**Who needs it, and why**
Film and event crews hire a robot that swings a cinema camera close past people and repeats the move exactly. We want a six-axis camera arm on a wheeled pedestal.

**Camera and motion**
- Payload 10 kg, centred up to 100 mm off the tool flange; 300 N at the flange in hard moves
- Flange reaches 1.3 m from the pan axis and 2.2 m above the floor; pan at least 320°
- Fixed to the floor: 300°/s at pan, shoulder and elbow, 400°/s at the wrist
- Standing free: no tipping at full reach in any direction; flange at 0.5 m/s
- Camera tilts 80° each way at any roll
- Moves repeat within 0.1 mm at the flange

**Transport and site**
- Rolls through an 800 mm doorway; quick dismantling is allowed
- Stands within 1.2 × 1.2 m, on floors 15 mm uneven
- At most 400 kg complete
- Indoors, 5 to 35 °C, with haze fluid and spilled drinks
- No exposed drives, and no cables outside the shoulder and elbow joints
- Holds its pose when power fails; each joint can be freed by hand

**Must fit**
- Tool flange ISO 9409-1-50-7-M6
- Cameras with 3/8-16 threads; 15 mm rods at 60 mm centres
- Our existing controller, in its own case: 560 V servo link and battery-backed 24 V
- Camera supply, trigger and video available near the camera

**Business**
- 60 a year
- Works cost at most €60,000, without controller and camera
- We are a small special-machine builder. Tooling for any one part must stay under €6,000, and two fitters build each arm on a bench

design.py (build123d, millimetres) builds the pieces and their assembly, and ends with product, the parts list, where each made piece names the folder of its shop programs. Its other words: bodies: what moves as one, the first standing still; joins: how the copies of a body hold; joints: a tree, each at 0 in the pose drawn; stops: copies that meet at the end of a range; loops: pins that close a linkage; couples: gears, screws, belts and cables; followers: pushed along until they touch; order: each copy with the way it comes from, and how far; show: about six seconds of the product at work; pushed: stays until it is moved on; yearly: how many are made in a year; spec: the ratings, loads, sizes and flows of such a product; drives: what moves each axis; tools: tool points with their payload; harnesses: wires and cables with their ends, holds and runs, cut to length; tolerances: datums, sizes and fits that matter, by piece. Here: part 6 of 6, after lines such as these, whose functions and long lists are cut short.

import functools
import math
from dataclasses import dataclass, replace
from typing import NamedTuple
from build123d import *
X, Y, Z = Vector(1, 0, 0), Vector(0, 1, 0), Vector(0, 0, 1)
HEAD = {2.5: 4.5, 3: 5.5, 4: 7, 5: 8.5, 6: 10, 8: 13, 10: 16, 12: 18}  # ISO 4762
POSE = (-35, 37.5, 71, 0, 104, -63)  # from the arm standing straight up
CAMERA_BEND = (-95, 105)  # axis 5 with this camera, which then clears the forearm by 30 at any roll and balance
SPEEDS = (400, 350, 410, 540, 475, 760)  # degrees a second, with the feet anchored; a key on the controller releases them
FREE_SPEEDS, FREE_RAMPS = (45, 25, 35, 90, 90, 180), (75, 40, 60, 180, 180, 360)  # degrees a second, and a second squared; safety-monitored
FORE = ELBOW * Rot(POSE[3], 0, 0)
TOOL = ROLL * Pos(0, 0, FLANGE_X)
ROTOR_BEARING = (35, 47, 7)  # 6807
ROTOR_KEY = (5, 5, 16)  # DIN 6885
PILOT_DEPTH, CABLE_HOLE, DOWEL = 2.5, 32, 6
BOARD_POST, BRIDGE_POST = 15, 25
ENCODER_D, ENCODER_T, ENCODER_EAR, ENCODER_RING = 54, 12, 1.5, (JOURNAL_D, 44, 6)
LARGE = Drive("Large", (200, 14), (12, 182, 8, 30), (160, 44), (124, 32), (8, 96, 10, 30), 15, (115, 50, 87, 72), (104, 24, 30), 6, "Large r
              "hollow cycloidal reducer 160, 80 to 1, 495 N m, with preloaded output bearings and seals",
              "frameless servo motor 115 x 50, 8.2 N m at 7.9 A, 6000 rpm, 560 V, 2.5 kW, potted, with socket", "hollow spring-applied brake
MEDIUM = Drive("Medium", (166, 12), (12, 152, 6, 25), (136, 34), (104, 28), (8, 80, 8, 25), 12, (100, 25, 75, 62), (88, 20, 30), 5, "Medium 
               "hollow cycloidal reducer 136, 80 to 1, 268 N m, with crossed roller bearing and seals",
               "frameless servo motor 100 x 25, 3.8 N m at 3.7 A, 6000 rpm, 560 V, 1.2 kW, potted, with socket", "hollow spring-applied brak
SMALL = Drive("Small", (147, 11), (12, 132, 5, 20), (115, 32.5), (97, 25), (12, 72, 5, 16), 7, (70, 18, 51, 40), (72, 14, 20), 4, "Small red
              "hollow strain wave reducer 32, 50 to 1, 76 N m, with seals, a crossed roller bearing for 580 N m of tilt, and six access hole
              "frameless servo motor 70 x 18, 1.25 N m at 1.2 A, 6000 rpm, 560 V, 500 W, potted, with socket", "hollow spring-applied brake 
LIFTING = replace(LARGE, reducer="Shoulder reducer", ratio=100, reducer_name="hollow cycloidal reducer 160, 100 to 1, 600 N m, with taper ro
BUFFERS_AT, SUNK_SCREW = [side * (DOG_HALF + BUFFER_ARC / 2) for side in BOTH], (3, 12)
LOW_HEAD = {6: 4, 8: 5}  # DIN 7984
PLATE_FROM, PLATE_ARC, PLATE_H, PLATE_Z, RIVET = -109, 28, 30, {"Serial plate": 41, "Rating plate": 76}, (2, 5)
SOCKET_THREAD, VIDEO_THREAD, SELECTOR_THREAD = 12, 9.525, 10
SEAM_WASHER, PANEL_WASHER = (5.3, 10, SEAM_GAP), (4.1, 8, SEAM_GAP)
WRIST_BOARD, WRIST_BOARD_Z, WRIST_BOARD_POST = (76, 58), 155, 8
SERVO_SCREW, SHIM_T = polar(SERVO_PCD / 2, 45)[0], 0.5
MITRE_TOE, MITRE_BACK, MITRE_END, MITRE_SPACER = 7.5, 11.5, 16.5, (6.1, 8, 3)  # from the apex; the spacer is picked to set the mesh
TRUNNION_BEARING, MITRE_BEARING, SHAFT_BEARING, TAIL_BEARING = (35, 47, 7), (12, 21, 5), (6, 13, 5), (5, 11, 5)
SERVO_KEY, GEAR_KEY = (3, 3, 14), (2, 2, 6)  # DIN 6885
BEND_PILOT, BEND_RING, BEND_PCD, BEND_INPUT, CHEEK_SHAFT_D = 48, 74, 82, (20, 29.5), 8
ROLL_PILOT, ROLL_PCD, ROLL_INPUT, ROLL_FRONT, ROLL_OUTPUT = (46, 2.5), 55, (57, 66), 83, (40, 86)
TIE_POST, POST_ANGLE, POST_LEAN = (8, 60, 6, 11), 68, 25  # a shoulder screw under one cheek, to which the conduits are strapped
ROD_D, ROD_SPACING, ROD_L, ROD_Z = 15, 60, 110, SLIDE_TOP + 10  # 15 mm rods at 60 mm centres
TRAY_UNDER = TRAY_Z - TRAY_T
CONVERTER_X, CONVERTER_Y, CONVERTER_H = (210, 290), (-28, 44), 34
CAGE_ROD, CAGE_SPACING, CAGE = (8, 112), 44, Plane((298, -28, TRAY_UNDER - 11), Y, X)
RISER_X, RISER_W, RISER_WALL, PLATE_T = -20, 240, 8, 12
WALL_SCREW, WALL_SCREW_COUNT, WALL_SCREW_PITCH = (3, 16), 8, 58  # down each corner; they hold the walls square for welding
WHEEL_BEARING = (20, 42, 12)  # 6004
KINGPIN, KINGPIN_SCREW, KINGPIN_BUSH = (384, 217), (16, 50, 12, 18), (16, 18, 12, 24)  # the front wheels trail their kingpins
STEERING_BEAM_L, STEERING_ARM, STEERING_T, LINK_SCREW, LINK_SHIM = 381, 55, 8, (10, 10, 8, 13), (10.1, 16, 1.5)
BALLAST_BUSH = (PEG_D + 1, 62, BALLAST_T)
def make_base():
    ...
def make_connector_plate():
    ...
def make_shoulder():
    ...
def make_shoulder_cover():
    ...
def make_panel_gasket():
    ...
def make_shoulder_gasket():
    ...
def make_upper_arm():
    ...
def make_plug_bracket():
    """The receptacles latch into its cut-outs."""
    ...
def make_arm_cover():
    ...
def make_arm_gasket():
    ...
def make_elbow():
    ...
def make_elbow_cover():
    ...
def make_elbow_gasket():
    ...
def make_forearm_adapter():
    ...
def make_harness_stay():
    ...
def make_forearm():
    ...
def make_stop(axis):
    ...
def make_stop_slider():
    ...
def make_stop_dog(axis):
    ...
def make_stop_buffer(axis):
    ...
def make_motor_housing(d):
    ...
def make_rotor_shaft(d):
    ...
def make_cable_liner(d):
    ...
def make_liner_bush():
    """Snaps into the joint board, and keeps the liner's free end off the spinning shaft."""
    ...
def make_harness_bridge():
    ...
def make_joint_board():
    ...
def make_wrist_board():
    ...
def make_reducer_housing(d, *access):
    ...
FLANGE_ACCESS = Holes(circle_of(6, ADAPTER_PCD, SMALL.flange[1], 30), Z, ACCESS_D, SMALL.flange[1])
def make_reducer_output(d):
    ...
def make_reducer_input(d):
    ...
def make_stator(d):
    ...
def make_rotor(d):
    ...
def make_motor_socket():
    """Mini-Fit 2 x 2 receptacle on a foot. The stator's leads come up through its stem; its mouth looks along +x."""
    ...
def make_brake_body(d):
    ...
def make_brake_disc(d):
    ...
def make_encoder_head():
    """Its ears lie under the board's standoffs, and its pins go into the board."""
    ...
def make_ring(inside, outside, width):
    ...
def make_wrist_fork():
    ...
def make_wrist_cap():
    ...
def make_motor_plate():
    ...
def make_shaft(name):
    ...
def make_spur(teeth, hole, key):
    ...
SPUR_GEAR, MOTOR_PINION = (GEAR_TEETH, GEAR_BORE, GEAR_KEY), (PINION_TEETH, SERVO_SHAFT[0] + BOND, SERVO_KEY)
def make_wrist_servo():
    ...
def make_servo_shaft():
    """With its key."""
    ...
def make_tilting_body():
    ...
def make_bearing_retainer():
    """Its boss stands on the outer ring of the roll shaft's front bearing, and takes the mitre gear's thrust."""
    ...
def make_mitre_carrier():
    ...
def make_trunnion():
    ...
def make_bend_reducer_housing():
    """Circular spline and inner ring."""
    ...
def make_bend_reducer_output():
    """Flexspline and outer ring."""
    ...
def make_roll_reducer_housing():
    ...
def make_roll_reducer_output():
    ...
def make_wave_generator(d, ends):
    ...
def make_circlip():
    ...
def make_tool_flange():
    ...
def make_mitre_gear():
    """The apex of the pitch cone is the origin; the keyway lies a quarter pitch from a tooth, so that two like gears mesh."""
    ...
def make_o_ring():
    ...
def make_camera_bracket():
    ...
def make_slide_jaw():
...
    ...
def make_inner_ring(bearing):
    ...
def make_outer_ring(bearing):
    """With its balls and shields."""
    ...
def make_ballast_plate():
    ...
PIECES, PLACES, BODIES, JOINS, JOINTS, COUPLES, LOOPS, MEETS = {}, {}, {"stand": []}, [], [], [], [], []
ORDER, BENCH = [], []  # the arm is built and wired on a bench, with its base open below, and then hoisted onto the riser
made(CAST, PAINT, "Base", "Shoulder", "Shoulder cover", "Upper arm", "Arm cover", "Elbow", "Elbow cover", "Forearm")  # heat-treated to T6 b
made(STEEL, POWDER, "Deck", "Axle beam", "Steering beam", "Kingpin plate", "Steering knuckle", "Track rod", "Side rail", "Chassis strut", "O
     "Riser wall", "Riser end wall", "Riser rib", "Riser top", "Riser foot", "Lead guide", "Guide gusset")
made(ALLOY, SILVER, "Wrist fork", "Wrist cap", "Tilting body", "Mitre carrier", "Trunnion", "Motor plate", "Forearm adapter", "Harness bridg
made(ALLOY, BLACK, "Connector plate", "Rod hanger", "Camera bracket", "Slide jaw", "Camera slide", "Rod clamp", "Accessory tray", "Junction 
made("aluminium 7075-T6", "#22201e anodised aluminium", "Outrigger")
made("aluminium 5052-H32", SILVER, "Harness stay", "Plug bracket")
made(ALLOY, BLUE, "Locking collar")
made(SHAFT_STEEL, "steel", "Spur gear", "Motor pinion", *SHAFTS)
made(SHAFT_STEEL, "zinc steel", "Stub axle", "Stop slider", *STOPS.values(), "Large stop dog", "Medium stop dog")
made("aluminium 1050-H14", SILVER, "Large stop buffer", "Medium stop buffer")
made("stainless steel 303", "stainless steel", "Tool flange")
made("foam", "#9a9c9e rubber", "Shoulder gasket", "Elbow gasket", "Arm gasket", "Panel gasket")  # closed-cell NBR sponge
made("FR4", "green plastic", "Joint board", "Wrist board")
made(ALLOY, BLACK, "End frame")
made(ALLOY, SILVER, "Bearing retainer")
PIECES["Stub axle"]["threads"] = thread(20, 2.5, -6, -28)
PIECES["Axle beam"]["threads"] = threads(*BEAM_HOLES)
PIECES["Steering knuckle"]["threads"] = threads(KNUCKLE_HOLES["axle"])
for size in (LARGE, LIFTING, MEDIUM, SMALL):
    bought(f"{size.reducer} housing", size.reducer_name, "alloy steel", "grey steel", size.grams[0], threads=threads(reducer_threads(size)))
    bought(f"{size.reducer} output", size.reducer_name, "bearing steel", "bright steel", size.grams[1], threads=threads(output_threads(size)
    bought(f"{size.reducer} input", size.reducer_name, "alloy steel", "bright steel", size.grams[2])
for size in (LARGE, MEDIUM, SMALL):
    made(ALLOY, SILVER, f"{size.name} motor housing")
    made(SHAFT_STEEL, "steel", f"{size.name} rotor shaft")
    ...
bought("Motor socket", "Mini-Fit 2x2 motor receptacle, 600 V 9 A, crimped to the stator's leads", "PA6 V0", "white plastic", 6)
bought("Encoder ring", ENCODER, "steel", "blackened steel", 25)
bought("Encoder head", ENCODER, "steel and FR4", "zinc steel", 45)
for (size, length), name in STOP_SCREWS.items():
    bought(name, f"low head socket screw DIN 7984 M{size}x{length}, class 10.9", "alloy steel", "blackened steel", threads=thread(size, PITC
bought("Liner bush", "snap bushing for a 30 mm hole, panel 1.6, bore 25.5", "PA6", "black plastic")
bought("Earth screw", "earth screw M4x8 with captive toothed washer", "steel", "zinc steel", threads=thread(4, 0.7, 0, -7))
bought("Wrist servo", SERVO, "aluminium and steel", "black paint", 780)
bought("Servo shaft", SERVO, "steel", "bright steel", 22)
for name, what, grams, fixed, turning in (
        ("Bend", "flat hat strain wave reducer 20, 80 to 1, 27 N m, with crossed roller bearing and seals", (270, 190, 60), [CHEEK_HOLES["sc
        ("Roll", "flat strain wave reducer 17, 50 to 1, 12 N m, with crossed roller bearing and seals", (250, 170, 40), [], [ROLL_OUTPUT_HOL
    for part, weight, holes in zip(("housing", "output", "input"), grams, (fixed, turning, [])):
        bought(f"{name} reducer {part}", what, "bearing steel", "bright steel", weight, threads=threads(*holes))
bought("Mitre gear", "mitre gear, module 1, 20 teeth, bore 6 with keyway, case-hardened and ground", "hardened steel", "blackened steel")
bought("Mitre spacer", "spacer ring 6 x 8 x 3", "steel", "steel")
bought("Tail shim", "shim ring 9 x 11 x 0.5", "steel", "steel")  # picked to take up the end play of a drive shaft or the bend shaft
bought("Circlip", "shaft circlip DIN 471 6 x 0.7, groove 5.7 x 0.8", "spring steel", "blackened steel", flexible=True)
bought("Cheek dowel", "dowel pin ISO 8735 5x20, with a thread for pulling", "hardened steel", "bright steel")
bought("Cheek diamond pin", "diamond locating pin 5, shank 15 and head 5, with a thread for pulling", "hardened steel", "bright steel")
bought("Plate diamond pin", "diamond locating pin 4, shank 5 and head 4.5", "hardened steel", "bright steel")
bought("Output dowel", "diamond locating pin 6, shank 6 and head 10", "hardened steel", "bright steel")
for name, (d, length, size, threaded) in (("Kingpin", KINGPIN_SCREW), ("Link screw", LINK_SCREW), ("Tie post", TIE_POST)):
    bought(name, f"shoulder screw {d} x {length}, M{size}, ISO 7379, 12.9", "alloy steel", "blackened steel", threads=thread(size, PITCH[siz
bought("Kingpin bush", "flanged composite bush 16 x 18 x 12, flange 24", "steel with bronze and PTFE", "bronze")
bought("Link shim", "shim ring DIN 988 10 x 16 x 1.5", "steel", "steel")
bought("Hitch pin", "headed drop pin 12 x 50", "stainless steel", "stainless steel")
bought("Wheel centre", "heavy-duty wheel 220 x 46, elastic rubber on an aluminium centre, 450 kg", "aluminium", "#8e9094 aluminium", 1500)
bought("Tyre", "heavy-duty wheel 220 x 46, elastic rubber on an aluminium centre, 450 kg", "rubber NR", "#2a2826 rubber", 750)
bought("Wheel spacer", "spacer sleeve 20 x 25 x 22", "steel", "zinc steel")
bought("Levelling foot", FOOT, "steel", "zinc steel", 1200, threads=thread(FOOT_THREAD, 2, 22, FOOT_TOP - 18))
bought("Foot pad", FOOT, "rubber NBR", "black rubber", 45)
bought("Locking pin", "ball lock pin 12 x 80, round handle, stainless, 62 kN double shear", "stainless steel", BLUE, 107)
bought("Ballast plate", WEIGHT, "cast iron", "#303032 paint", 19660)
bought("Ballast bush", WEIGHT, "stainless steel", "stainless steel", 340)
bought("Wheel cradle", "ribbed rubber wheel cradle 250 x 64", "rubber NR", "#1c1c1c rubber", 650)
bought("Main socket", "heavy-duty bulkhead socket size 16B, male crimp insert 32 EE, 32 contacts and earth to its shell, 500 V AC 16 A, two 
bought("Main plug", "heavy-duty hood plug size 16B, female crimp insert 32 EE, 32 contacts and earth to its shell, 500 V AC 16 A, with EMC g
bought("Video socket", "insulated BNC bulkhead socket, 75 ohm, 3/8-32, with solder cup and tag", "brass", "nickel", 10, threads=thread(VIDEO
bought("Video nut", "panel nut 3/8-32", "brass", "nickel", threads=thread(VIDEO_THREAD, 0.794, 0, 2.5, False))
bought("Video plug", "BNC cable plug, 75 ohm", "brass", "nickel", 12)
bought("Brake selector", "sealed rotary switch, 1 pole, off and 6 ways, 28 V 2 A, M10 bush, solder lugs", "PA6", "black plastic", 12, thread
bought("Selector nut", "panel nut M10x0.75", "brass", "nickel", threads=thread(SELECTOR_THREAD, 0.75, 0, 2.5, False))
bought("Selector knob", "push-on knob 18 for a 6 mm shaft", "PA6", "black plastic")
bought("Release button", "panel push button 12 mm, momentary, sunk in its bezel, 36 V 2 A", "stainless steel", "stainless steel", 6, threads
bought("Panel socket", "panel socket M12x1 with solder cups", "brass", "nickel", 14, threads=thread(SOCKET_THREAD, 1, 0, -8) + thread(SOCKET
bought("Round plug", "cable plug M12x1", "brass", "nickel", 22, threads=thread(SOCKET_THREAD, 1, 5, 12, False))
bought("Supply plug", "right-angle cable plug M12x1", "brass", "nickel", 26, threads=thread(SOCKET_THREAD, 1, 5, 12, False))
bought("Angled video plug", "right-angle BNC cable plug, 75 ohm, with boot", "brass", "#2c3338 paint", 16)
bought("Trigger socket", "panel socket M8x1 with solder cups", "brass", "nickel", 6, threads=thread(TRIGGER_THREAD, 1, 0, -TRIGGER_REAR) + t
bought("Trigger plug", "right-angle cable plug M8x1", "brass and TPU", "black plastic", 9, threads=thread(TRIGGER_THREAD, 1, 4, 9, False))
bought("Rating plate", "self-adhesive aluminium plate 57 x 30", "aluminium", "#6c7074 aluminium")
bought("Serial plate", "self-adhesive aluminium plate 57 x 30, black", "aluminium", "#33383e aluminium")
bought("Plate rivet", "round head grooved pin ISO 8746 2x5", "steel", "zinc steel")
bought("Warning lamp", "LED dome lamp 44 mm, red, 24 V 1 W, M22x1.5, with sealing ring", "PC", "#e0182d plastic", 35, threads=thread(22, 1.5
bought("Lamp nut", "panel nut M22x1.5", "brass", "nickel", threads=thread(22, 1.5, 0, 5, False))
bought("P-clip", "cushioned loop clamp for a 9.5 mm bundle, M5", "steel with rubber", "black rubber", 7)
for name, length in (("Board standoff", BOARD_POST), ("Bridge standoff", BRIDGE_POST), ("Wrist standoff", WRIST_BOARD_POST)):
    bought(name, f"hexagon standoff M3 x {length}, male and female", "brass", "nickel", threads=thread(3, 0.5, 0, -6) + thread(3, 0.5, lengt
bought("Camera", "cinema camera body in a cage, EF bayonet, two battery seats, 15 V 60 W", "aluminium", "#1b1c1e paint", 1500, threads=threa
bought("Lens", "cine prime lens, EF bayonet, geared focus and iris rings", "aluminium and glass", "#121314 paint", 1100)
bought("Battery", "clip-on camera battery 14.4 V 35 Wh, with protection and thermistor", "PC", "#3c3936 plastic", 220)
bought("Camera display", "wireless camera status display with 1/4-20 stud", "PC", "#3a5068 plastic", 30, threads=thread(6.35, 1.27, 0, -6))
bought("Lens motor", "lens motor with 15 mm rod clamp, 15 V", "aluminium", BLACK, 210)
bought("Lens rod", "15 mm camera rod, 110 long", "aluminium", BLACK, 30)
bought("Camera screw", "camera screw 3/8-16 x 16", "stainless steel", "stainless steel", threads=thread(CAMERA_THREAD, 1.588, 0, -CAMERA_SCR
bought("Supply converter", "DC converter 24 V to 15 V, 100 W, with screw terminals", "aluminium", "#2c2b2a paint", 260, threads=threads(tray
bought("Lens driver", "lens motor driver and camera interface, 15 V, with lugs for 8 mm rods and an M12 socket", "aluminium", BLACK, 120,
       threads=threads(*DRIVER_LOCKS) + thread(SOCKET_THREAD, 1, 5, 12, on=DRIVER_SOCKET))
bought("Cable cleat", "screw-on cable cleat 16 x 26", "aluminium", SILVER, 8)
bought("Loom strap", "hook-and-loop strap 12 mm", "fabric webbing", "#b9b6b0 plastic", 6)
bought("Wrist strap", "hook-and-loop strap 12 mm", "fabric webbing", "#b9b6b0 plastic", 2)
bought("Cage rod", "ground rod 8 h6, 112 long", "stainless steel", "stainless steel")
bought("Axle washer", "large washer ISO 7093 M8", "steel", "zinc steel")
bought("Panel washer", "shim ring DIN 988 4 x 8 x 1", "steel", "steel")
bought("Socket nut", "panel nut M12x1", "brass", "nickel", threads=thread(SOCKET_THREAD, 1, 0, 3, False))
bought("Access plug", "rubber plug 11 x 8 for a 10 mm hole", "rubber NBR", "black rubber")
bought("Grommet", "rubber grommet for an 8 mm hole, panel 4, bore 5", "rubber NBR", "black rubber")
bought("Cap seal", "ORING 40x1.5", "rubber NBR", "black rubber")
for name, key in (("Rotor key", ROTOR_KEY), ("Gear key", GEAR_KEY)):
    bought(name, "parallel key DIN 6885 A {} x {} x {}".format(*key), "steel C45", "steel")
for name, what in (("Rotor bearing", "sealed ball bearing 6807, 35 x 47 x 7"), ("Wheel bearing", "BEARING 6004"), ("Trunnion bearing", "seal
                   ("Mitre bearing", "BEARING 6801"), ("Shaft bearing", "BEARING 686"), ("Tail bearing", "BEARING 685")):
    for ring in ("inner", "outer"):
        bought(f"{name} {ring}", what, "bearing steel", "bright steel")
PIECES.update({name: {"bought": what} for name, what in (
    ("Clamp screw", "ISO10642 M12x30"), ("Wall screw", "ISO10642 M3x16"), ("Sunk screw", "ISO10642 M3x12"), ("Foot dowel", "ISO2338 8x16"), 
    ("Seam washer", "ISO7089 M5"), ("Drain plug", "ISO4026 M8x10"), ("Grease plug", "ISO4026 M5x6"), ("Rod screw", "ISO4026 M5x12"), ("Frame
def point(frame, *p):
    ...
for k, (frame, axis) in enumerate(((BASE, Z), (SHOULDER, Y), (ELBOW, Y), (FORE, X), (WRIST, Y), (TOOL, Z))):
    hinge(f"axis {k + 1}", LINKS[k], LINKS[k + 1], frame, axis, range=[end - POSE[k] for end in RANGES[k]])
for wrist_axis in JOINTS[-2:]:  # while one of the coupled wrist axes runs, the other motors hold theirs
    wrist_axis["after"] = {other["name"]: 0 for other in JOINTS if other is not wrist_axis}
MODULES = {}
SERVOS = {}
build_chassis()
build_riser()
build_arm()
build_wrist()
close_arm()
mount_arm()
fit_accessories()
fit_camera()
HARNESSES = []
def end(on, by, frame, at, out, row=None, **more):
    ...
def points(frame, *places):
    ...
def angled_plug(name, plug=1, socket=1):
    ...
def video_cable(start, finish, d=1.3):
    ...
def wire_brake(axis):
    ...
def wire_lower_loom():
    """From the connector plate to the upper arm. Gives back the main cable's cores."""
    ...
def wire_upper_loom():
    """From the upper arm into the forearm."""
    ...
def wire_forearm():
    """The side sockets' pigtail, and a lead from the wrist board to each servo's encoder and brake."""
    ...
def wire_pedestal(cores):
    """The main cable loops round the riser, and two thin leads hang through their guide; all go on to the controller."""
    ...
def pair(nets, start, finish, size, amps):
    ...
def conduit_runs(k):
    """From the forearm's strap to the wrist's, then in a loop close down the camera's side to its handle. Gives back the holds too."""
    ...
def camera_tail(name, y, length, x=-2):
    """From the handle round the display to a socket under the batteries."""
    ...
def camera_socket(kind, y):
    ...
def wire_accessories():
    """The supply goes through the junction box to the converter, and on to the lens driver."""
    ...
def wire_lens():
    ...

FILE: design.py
def wire_camera():
    holds, runs = conduit_runs(1)
    ends = {"converter": end("Supply converter-1", "screw", FORE, (CONVERTER_X[1], 36, TRAY_UNDER - 10), X, Y, pitch=3), "arm": angled_plug("video"),
            "supply": camera_socket("push-pull 2", -11), "video": camera_socket("BNC", 8)}
    runs += [{"via": ["converter", 170, "strap"], "cover": "sleeve"}, ["arm", 200, *points(FORE, (374, -74, -62), (380, -30, -76), (400, 20, -68)), "strap"],
             camera_tail("supply", -11, 240), camera_tail("video", 8, 260)]
    HARNESSES.append({"name": "Camera loom", "ends": ends, "holds": holds, "runs": runs, "wires": pair(("CAM15", "CAM0"), "converter", "supply", "AWG20", 4),
                      "cables": [video_cable("arm", "video", 2.4)]})


for axis in MODULES:
    wire_brake(axis)
wire_pedestal(wire_lower_loom())
wire_upper_loom()
wire_forearm()
wire_accessories()
wire_lens()
wire_camera()


def copies(name, piece):
    return [place * piece for place in PLACES[name]]


if __name__ == "__main__":
    assembly = Compound(children=[
        *copies("Deck", make_deck()),  # Deck
        *copies("Axle beam", make_axle_beam()),  # Axle beam
        *copies("Steering beam", make_steering_beam()),  # Steering beam
        *copies("Kingpin plate", make_kingpin_plate()),  # Kingpin plate
        *copies("Steering knuckle", make_steering_knuckle()),  # Steering knuckle
        *copies("Kingpin bush", make_kingpin_bush()),  # Kingpin bush
        *copies("Track rod", make_track_rod()),  # Track rod
        *copies("Hitch pin", make_hitch_pin()),  # Hitch pin
        *copies("Kingpin", make_shoulder_screw(*KINGPIN_SCREW)),  # Kingpin
        *copies("Link screw", make_shoulder_screw(*LINK_SCREW)),  # Link screw
        *copies("Link shim", make_ring(*LINK_SHIM)),  # Link shim
        *copies("Chassis strut", make_chassis_strut()),  # Chassis strut
        *copies("Outrigger socket", make_outrigger_socket()),  # Outrigger socket
        *copies("Side rail", make_side_rail()),  # Side rail
        *copies("Stub axle", make_stub_axle()),  # Stub axle
        *copies("Wheel centre", make_wheel_centre()),  # Wheel centre
        *copies("Tyre", make_tyre()),  # Tyre
        *copies("Wheel bearing inner", make_inner_ring(WHEEL_BEARING)),  # Wheel bearing inner
        *copies("Wheel bearing outer", make_outer_ring(WHEEL_BEARING)),  # Wheel bearing outer
        *copies("Wheel spacer", make_ring(*WHEEL_SPACER)),  # Wheel spacer
        *copies("Axle washer", make_ring(8.4, 24, 2)),  # Axle washer
        *copies("Outrigger", make_outrigger()),  # Outrigger
        *copies("Levelling foot", make_levelling_foot()),  # Levelling foot
        *copies("Foot pad", make_foot_pad()),  # Foot pad
        *copies("Clamp screw", make_sunk_screw(*CLAMP_SCREW)),  # Clamp screw
        *copies("Locking collar", make_locking_collar()),  # Locking collar
        *copies("Locking pin", make_locking_pin()),  # Locking pin
        *copies("Riser foot", make_riser_foot()),  # Riser foot
        *copies("Riser wall", make_riser_wall(SIDE_WALL_W, *WALL_THREADS)),  # Riser wall
        *copies("Riser end wall", make_riser_wall(RISER_W, WALL_HOLES)),  # Riser end wall
        *copies("Wall screw", make_sunk_screw(*WALL_SCREW)),  # Wall screw
        *copies("Riser rib", make_riser_rib()),  # Riser rib
        *copies("Riser top", make_riser_top()),  # Riser top
        *copies("Lead guide", make_lead_guide()),  # Lead guide
        *copies("Guide gusset", make_guide_gusset()),  # Guide gusset
        *copies("Ballast peg", make_ballast_peg()),  # Ballast peg
        *copies("Ballast plate", make_ballast_plate()),  # Ballast plate
        *copies("Ballast bush", make_ring(*BALLAST_BUSH)),  # Ballast bush
        *copies("Wheel cradle", make_wheel_cradle()),  # Wheel cradle
        *copies("Foot dowel", make_dowel(8, 16)),  # Foot dowel
        *copies("Earth screw", make_earth_screw()),  # Earth screw
        *copies("Base", make_base()),  # Base
        *copies("Serial plate", make_rating_plate(PLATE_Z["Serial plate"])),  # Serial plate
        *copies("Rating plate", make_rating_plate(PLATE_Z["Rating plate"])),  # Rating plate
        *copies("Plate rivet", make_plate_rivet()),  # Plate rivet
        *copies("Large reducer housing", make_reducer_housing(LARGE)),  # Large reducer housing
        *copies("Large reducer output", make_reducer_output(LARGE)),  # Large reducer output
        *copies("Large reducer input", make_reducer_input(LARGE)),  # Large reducer input
        *copies("Large rotor shaft", make_rotor_shaft(LARGE)),  # Large rotor shaft
        *copies("Rotor key", make_key(ROTOR_KEY)),  # Rotor key
        *copies("Large rotor", make_rotor(LARGE)),  # Large rotor
        *copies("Rotor bearing inner", make_inner_ring(ROTOR_BEARING)),  # Rotor bearing inner
        *copies("Rotor bearing outer", make_outer_ring(ROTOR_BEARING)),  # Rotor bearing outer
        *copies("Large motor housing", make_motor_housing(LARGE)),  # Large motor housing
        *copies("Large stator", make_stator(LARGE)),  # Large stator

        *copies("Motor socket", make_motor_socket()),  # Motor socket
        *copies("Large brake body", make_brake_body(LARGE)),  # Large brake body
        *copies("Large brake disc", make_brake_disc(LARGE)),  # Large brake disc
        *copies("Encoder ring", make_ring(*ENCODER_RING)),  # Encoder ring
        *copies("Encoder head", make_encoder_head()),  # Encoder head
        *copies("Board standoff", make_standoff(BOARD_POST)),  # Board standoff
        *copies("Joint board", make_joint_board()),  # Joint board
        *copies("Liner bush", make_liner_bush()),  # Liner bush
        *copies("Bridge standoff", make_standoff(BRIDGE_POST)),  # Bridge standoff
        *copies("Harness bridge", make_harness_bridge()),  # Harness bridge
        *copies("Large cable liner", make_cable_liner(LARGE)),  # Large cable liner
        *copies("Output dowel", make_diamond_pin(DOWEL, 6, 10)),  # Output dowel
        *copies("Stop track", make_stop(1)),  # Stop track
        *copies("Shoulder stop", make_stop(2)),  # Shoulder stop
        *copies("Elbow stop", make_stop(3)),  # Elbow stop
        *copies("Stop slider", make_stop_slider()),  # Stop slider
        *copies("Track screw", make_screw(*LARGE.bolts[2:], (HEAD[8], LOW_HEAD[8]))),  # Track screw
        *copies("Stop screw", make_screw(*MEDIUM.bolts[2:], (HEAD[6], LOW_HEAD[6]))),  # Stop screw
        *copies("Large stop dog", make_stop_dog(1)),  # Large stop dog
        *copies("Medium stop dog", make_stop_dog(3)),  # Medium stop dog
        *copies("Large stop buffer", make_stop_buffer(1)),  # Large stop buffer
        *copies("Medium stop buffer", make_stop_buffer(3)),  # Medium stop buffer
        *copies("Sunk screw", make_sunk_screw(*SUNK_SCREW)),  # Sunk screw
        *copies("Shoulder", make_shoulder()),  # Shoulder
        *copies("Drain plug", make_set_screw(8, 10)),  # Drain plug
        *copies("Shoulder reducer housing", make_reducer_housing(LIFTING)),  # Shoulder reducer housing
        *copies("Shoulder reducer output", make_reducer_output(LIFTING)),  # Shoulder reducer output
        *copies("Shoulder reducer input", make_reducer_input(LIFTING)),  # Shoulder reducer input
        *copies("Upper arm", make_upper_arm()),  # Upper arm
        *copies("Medium reducer housing", make_reducer_housing(MEDIUM)),  # Medium reducer housing
        *copies("Medium reducer output", make_reducer_output(MEDIUM)),  # Medium reducer output
        *copies("Medium reducer input", make_reducer_input(MEDIUM)),  # Medium reducer input
        *copies("Medium rotor shaft", make_rotor_shaft(MEDIUM)),  # Medium rotor shaft
        *copies("Medium rotor", make_rotor(MEDIUM)),  # Medium rotor
        *copies("Medium motor housing", make_motor_housing(MEDIUM)),  # Medium motor housing
        *copies("Medium stator", make_stator(MEDIUM)),  # Medium stator
        *copies("Medium brake body", make_brake_body(MEDIUM)),  # Medium brake body
        *copies("Medium brake disc", make_brake_disc(MEDIUM)),  # Medium brake disc
        *copies("Medium cable liner", make_cable_liner(MEDIUM)),  # Medium cable liner
        *copies("P-clip", make_p_clip()),  # P-clip
        *copies("Plug bracket", make_plug_bracket()),  # Plug bracket
        *copies("Elbow", make_elbow()),  # Elbow
        *copies("Small reducer housing", make_reducer_housing(SMALL, FLANGE_ACCESS)),  # Small reducer housing
        *copies("Small reducer output", make_reducer_output(SMALL)),  # Small reducer output
        *copies("Small reducer input", make_reducer_input(SMALL)),  # Small reducer input
        *copies("Small rotor shaft", make_rotor_shaft(SMALL)),  # Small rotor shaft
        *copies("Small rotor", make_rotor(SMALL)),  # Small rotor
        *copies("Small motor housing", make_motor_housing(SMALL)),  # Small motor housing
        *copies("Small stator", make_stator(SMALL)),  # Small stator
        *copies("Small brake body", make_brake_body(SMALL)),  # Small brake body
        *copies("Small brake disc", make_brake_disc(SMALL)),  # Small brake disc
        *copies("Small cable liner", make_cable_liner(SMALL)),  # Small cable liner
        *copies("Forearm adapter", make_forearm_adapter()),  # Forearm adapter
        *copies("Harness stay", make_harness_stay()),  # Harness stay
        *copies("Wrist standoff", make_standoff(WRIST_BOARD_POST)),  # Wrist standoff
        *copies("Wrist board", make_wrist_board()),  # Wrist board
        *copies("Forearm", make_forearm()),  # Forearm
        *copies("Access plug", make_pin(11, 8)),  # Access plug
        *copies("Panel socket", make_panel_socket()),  # Panel socket
        *copies("Trigger socket", make_trigger_socket()),  # Trigger socket
        *copies("Video socket", make_video_socket()),  # Video socket
        *copies("Video plug", make_video_plug()),  # Video plug
        *copies("Video nut", make_nut(VIDEO_THREAD, 12, 2.5)),  # Video nut
        *copies("Wrist fork", make_wrist_fork()),  # Wrist fork
        *copies("Tilting body", make_tilting_body()),  # Tilting body
        *copies("Tool flange", make_tool_flange()),  # Tool flange
        *copies("Mitre carrier", make_mitre_carrier()),  # Mitre carrier
        *copies("Bearing retainer", make_bearing_retainer()),  # Bearing retainer
        *copies("Trunnion", make_trunnion()),  # Trunnion
        *copies("Trunnion bearing inner", make_inner_ring(TRUNNION_BEARING)),  # Trunnion bearing inner
        *copies("Trunnion bearing outer", make_outer_ring(TRUNNION_BEARING)),  # Trunnion bearing outer
        *copies("Bend reducer housing", make_bend_reducer_housing()),  # Bend reducer housing
        *copies("Bend reducer output", make_bend_reducer_output()),  # Bend reducer output
        *copies("Bend reducer input", make_wave_generator(49.1, BEND_INPUT)),  # Bend reducer input
        *copies("Roll reducer housing", make_roll_reducer_housing()),  # Roll reducer housing
        *copies("Roll reducer output", make_roll_reducer_output()),  # Roll reducer output
        *copies("Roll reducer input", make_wave_generator(42.1, ROLL_INPUT)),  # Roll reducer input
        *copies("Circlip", make_circlip()),  # Circlip
        *copies("Drive shaft", make_shaft("Drive shaft")),  # Drive shaft
        *copies("Bend shaft", make_shaft("Bend shaft")),  # Bend shaft
        *copies("Cross shaft", make_shaft("Cross shaft")),  # Cross shaft
        *copies("Roll shaft", make_shaft("Roll shaft")),  # Roll shaft
        *copies("Shaft bearing inner", make_inner_ring(SHAFT_BEARING)),  # Shaft bearing inner
        *copies("Shaft bearing outer", make_outer_ring(SHAFT_BEARING)),  # Shaft bearing outer
        *copies("Tail bearing inner", make_inner_ring(TAIL_BEARING)),  # Tail bearing inner
        *copies("Tail bearing outer", make_outer_ring(TAIL_BEARING)),  # Tail bearing outer
        *copies("Tail shim", make_ring(9, TAIL_BEARING[1], SHIM_T)),  # Tail shim
        *copies("Mitre spacer", make_ring(*MITRE_SPACER)),  # Mitre spacer
        *copies("Cheek dowel", make_dowel(5, 20)),  # Cheek dowel
        *copies("Cheek diamond pin", make_diamond_pin(5, 15, 5)),  # Cheek diamond pin
        *copies("Mitre gear", make_mitre_gear()),  # Mitre gear
        *copies("Mitre bearing inner", make_inner_ring(MITRE_BEARING)),  # Mitre bearing inner
        *copies("Mitre bearing outer", make_outer_ring(MITRE_BEARING)),  # Mitre bearing outer
        *copies("Motor plate", make_motor_plate()),  # Motor plate
        *copies("Plate dowel", make_dowel(4, 10)),  # Plate dowel
        *copies("Plate diamond pin", make_diamond_pin(4, 5, 4.5)),  # Plate diamond pin
        *copies("Gear key", make_key(GEAR_KEY)),  # Gear key
        *copies("Spur gear", make_spur(*SPUR_GEAR)),  # Spur gear
        *copies("Wrist cap", make_wrist_cap()),  # Wrist cap
        *copies("Cap seal", make_o_ring()),  # Cap seal
        *copies("Grease plug", make_set_screw(5, 6)),  # Grease plug
        *copies("Wrist servo", make_wrist_servo()),  # Wrist servo
        *copies("Servo shaft", make_servo_shaft()),  # Servo shaft
        *copies("Motor pinion", make_spur(*MOTOR_PINION)),  # Motor pinion
        *copies("Panel gasket", make_panel_gasket()),  # Panel gasket
        *copies("Panel washer", make_ring(*PANEL_WASHER)),  # Panel washer
        *copies("Connector plate", make_connector_plate()),  # Connector plate
        *copies("Main socket", make_main_socket()),  # Main socket
        *copies("Socket nut", make_nut(SOCKET_THREAD, 15, 3)),  # Socket nut
        *copies("Release button", make_release_button()),  # Release button
        *copies("Brake selector", make_brake_selector()),  # Brake selector
        *copies("Selector knob", make_selector_knob()),  # Selector knob
        *copies("Selector nut", make_nut(SELECTOR_THREAD, 14, 2.5)),  # Selector nut
        *copies("Shoulder gasket", make_shoulder_gasket()),  # Shoulder gasket
        *copies("Seam washer", make_ring(*SEAM_WASHER)),  # Seam washer
        *copies("Shoulder cover", make_shoulder_cover()),  # Shoulder cover
        *copies("Warning lamp", make_warning_lamp()),  # Warning lamp
        *copies("Lamp nut", make_nut(22, 27, 5)),  # Lamp nut
        *copies("Elbow gasket", make_elbow_gasket()),  # Elbow gasket
        *copies("Elbow cover", make_elbow_cover()),  # Elbow cover
        *copies("Arm gasket", make_arm_gasket()),  # Arm gasket
        *copies("Arm cover", make_arm_cover()),  # Arm cover
        *copies("Main plug", make_main_plug()),  # Main plug
        *copies("Round plug", make_round_plug()),  # Round plug
        *copies("Supply plug", make_angled_plug("Supply plug")),  # Supply plug
        *copies("Angled video plug", make_angled_plug("Angled video plug")),  # Angled video plug
        *copies("Trigger plug", make_angled_plug("Trigger plug")),  # Trigger plug
        *copies("Accessory tray", make_accessory_tray()),  # Accessory tray
        *copies("Junction box", make_junction_box()),  # Junction box
        *copies("Supply converter", make_supply_converter()),  # Supply converter
        *copies("Lens driver", make_lens_driver()),  # Lens driver
        *copies("Rod hanger", make_rod_hanger()),  # Rod hanger
        *copies("End frame", make_end_frame()),  # End frame
        *copies("Cage rod", make_pin(*CAGE_ROD)),  # Cage rod
        *copies("Frame screw", make_set_screw(4, 6)),  # Frame screw
        *copies("Grommet", make_grommet()),  # Grommet
        *copies("Junction lid", make_junction_lid()),  # Junction lid
        *copies("Cable cleat", make_cable_cleat()),  # Cable cleat
        *copies("Loom strap", make_loom_strap()),  # Loom strap
        *copies("Tie post", make_shoulder_screw(*TIE_POST)),  # Tie post
        *copies("Wrist strap", make_wrist_strap()),  # Wrist strap
        *copies("Camera bracket", make_camera_bracket()),  # Camera bracket
        *copies("Slide jaw", make_slide_jaw()),  # Slide jaw
        *copies("Camera", make_camera()),  # Camera
        *copies("Lens", make_lens()),  # Lens
        *copies("Battery", make_battery()),  # Battery
        *copies("Camera display", make_camera_display()),  # Camera display
        *copies("Camera slide", make_camera_slide()),  # Camera slide
        *copies("Camera screw", make_camera_screw()),  # Camera screw
        *copies("Rod clamp", make_rod_clamp()),  # Rod clamp
        *copies("Lens motor", make_lens_motor()),  # Lens motor
        *copies("Lens rod", make_pin(ROD_D, ROD_L)),  # Lens rod
        *copies("Rod screw", make_set_screw(5, 12)),  # Rod screw
        *copies("Screw M3x6", make_screw(3, 6)),  # Screw M3x6
        *copies("Screw M3x8", make_screw(3, 8)),  # Screw M3x8
        *copies("Screw M3x12", make_screw(3, 12)),  # Screw M3x12
        *copies("Screw M3x20", make_screw(3, 20)),  # Screw M3x20
        *copies("Screw M3x25", make_screw(3, 25)),  # Screw M3x25
        *copies("Screw M4x8", make_screw(4, 8)),  # Screw M4x8
        *copies("Screw M4x10", make_screw(4, 10)),  # Screw M4x10
        *copies("Screw M4x12", make_screw(4, 12)),  # Screw M4x12
        *copies("Screw M4x16", make_screw(4, 16)),  # Screw M4x16
        *copies("Screw M4x20", make_screw(4, 20)),  # Screw M4x20
        *copies("Screw M4x30", make_screw(4, 30)),  # Screw M4x30
        *copies("Screw M5x8", make_screw(5, 8)),  # Screw M5x8
        *copies("Screw M5x10", make_screw(5, 10)),  # Screw M5x10
        *copies("Screw M5x16", make_screw(5, 16)),  # Screw M5x16
        *copies("Screw M5x20", make_screw(5, 20)),  # Screw M5x20
        *copies("Screw M5x25", make_screw(5, 25)),  # Screw M5x25
        *copies("Screw M6x16", make_screw(6, 16)),  # Screw M6x16
        *copies("Screw M6x25", make_screw(6, 25)),  # Screw M6x25
        *copies("Screw M8x16", make_screw(8, 16)),  # Screw M8x16
        *copies("Screw M8x25", make_screw(8, 25)),  # Screw M8x25
        *copies("Screw M8x30", make_screw(8, 30)),  # Screw M8x30
        *copies("Screw M10x30", make_screw(10, 30)),  # Screw M10x30
        *copies("Screw M10x40", make_screw(10, 40)),  # Screw M10x40
        *copies("Screw M12x25", make_screw(12, 25)),  # Screw M12x25
        *copies("Screw M12x35", make_screw(12, 35)),  # Screw M12x35
    ])

# N m at each axis, rated and peak: motor x ratio x efficiency (cycloidal 0.8, strain wave 0.7, behind the wrist's gears 0.65), or less where the gearing bears less
RATINGS = ((495, 1050), (600, 1300), (240, 530), (39, 98), (27, 60), (12, 24))
MOTORS = [[MODULES[axis]["stator"], MODULES[axis]["rotor"]] for axis in (1, 2, 3, 4)] + [SERVOS[axis]["parts"] for axis in (5, 6)]


def take(*poses):
    """Each move is as quick as the free-standing limits let it be. Its speed peaks at 1.6 times the mean."""
    moves = []
    for start, goal in zip((POSE, *poses), poses):
        assert CAMERA_BEND[0] <= goal[4] <= CAMERA_BEND[1]
        seconds = max(max(1.6 * abs(b - a) / speed, math.sqrt(6 * abs(b - a) / ramp)) for a, b, speed, ramp in zip(start, goal, FREE_SPEEDS, FREE_RAMPS))
        moves.append({"move": {f"axis {k + 1}": angle - POSE[k] for k, angle in enumerate(goal)}, "seconds": math.ceil(10 * seconds) / 10})
    return moves


product = {
    "name": "Six-axis cinema camera robot on a wheeled pedestal",
    "yearly": 60,
    "pieces": PIECES,
    "bodies": BODIES,
    "joins": JOINS,
    "joints": JOINTS,
    "couples": COUPLES,
    "loops": LOOPS,
    "stops": MEETS,
    "tolerances": {"together": [["Kingpin plate", "Deck"]]},
    "followers": [{"joint": "stop slider", "between": ["Stop slider-1", "Large stop buffer-1", "Large stop buffer-2"], "pushed": True}],
    "drives": [{"joint": f"axis {k + 1}", "by": MOTORS[k], "rated": rated, "peak": peak, "speed": SPEEDS[k], "brake": True, **({"with": "axis 5"} if k == 5 else {})}
               for k, (rated, peak) in enumerate(RATINGS)],
    "tools": [{"on": "Tool flange-1", "at": point(TOOL, 0, 0, 0), "payload_kg": 10}],
    "harnesses": HARNESSES,
    "order": ORDER,
    "show": take((20, 10, 35, -40, 94, 105), (-65, 55, 85, 40, 40, -170), POSE),
    # Mass: arm 117 kg, ballast 80, and by estimate riser 35, chassis 90, camera package 8. Load: the payload at 3 g.
    "spec": {"grams": 330000, "volts": 560, "mates": [["Tool flange-1", "PCD 50"]],
             "loads": [{"on": "Tool flange-1", "newtons": 300, "way": [0, 0, -1], "at": point(TOOL, 0, 0, 0)}]},
}
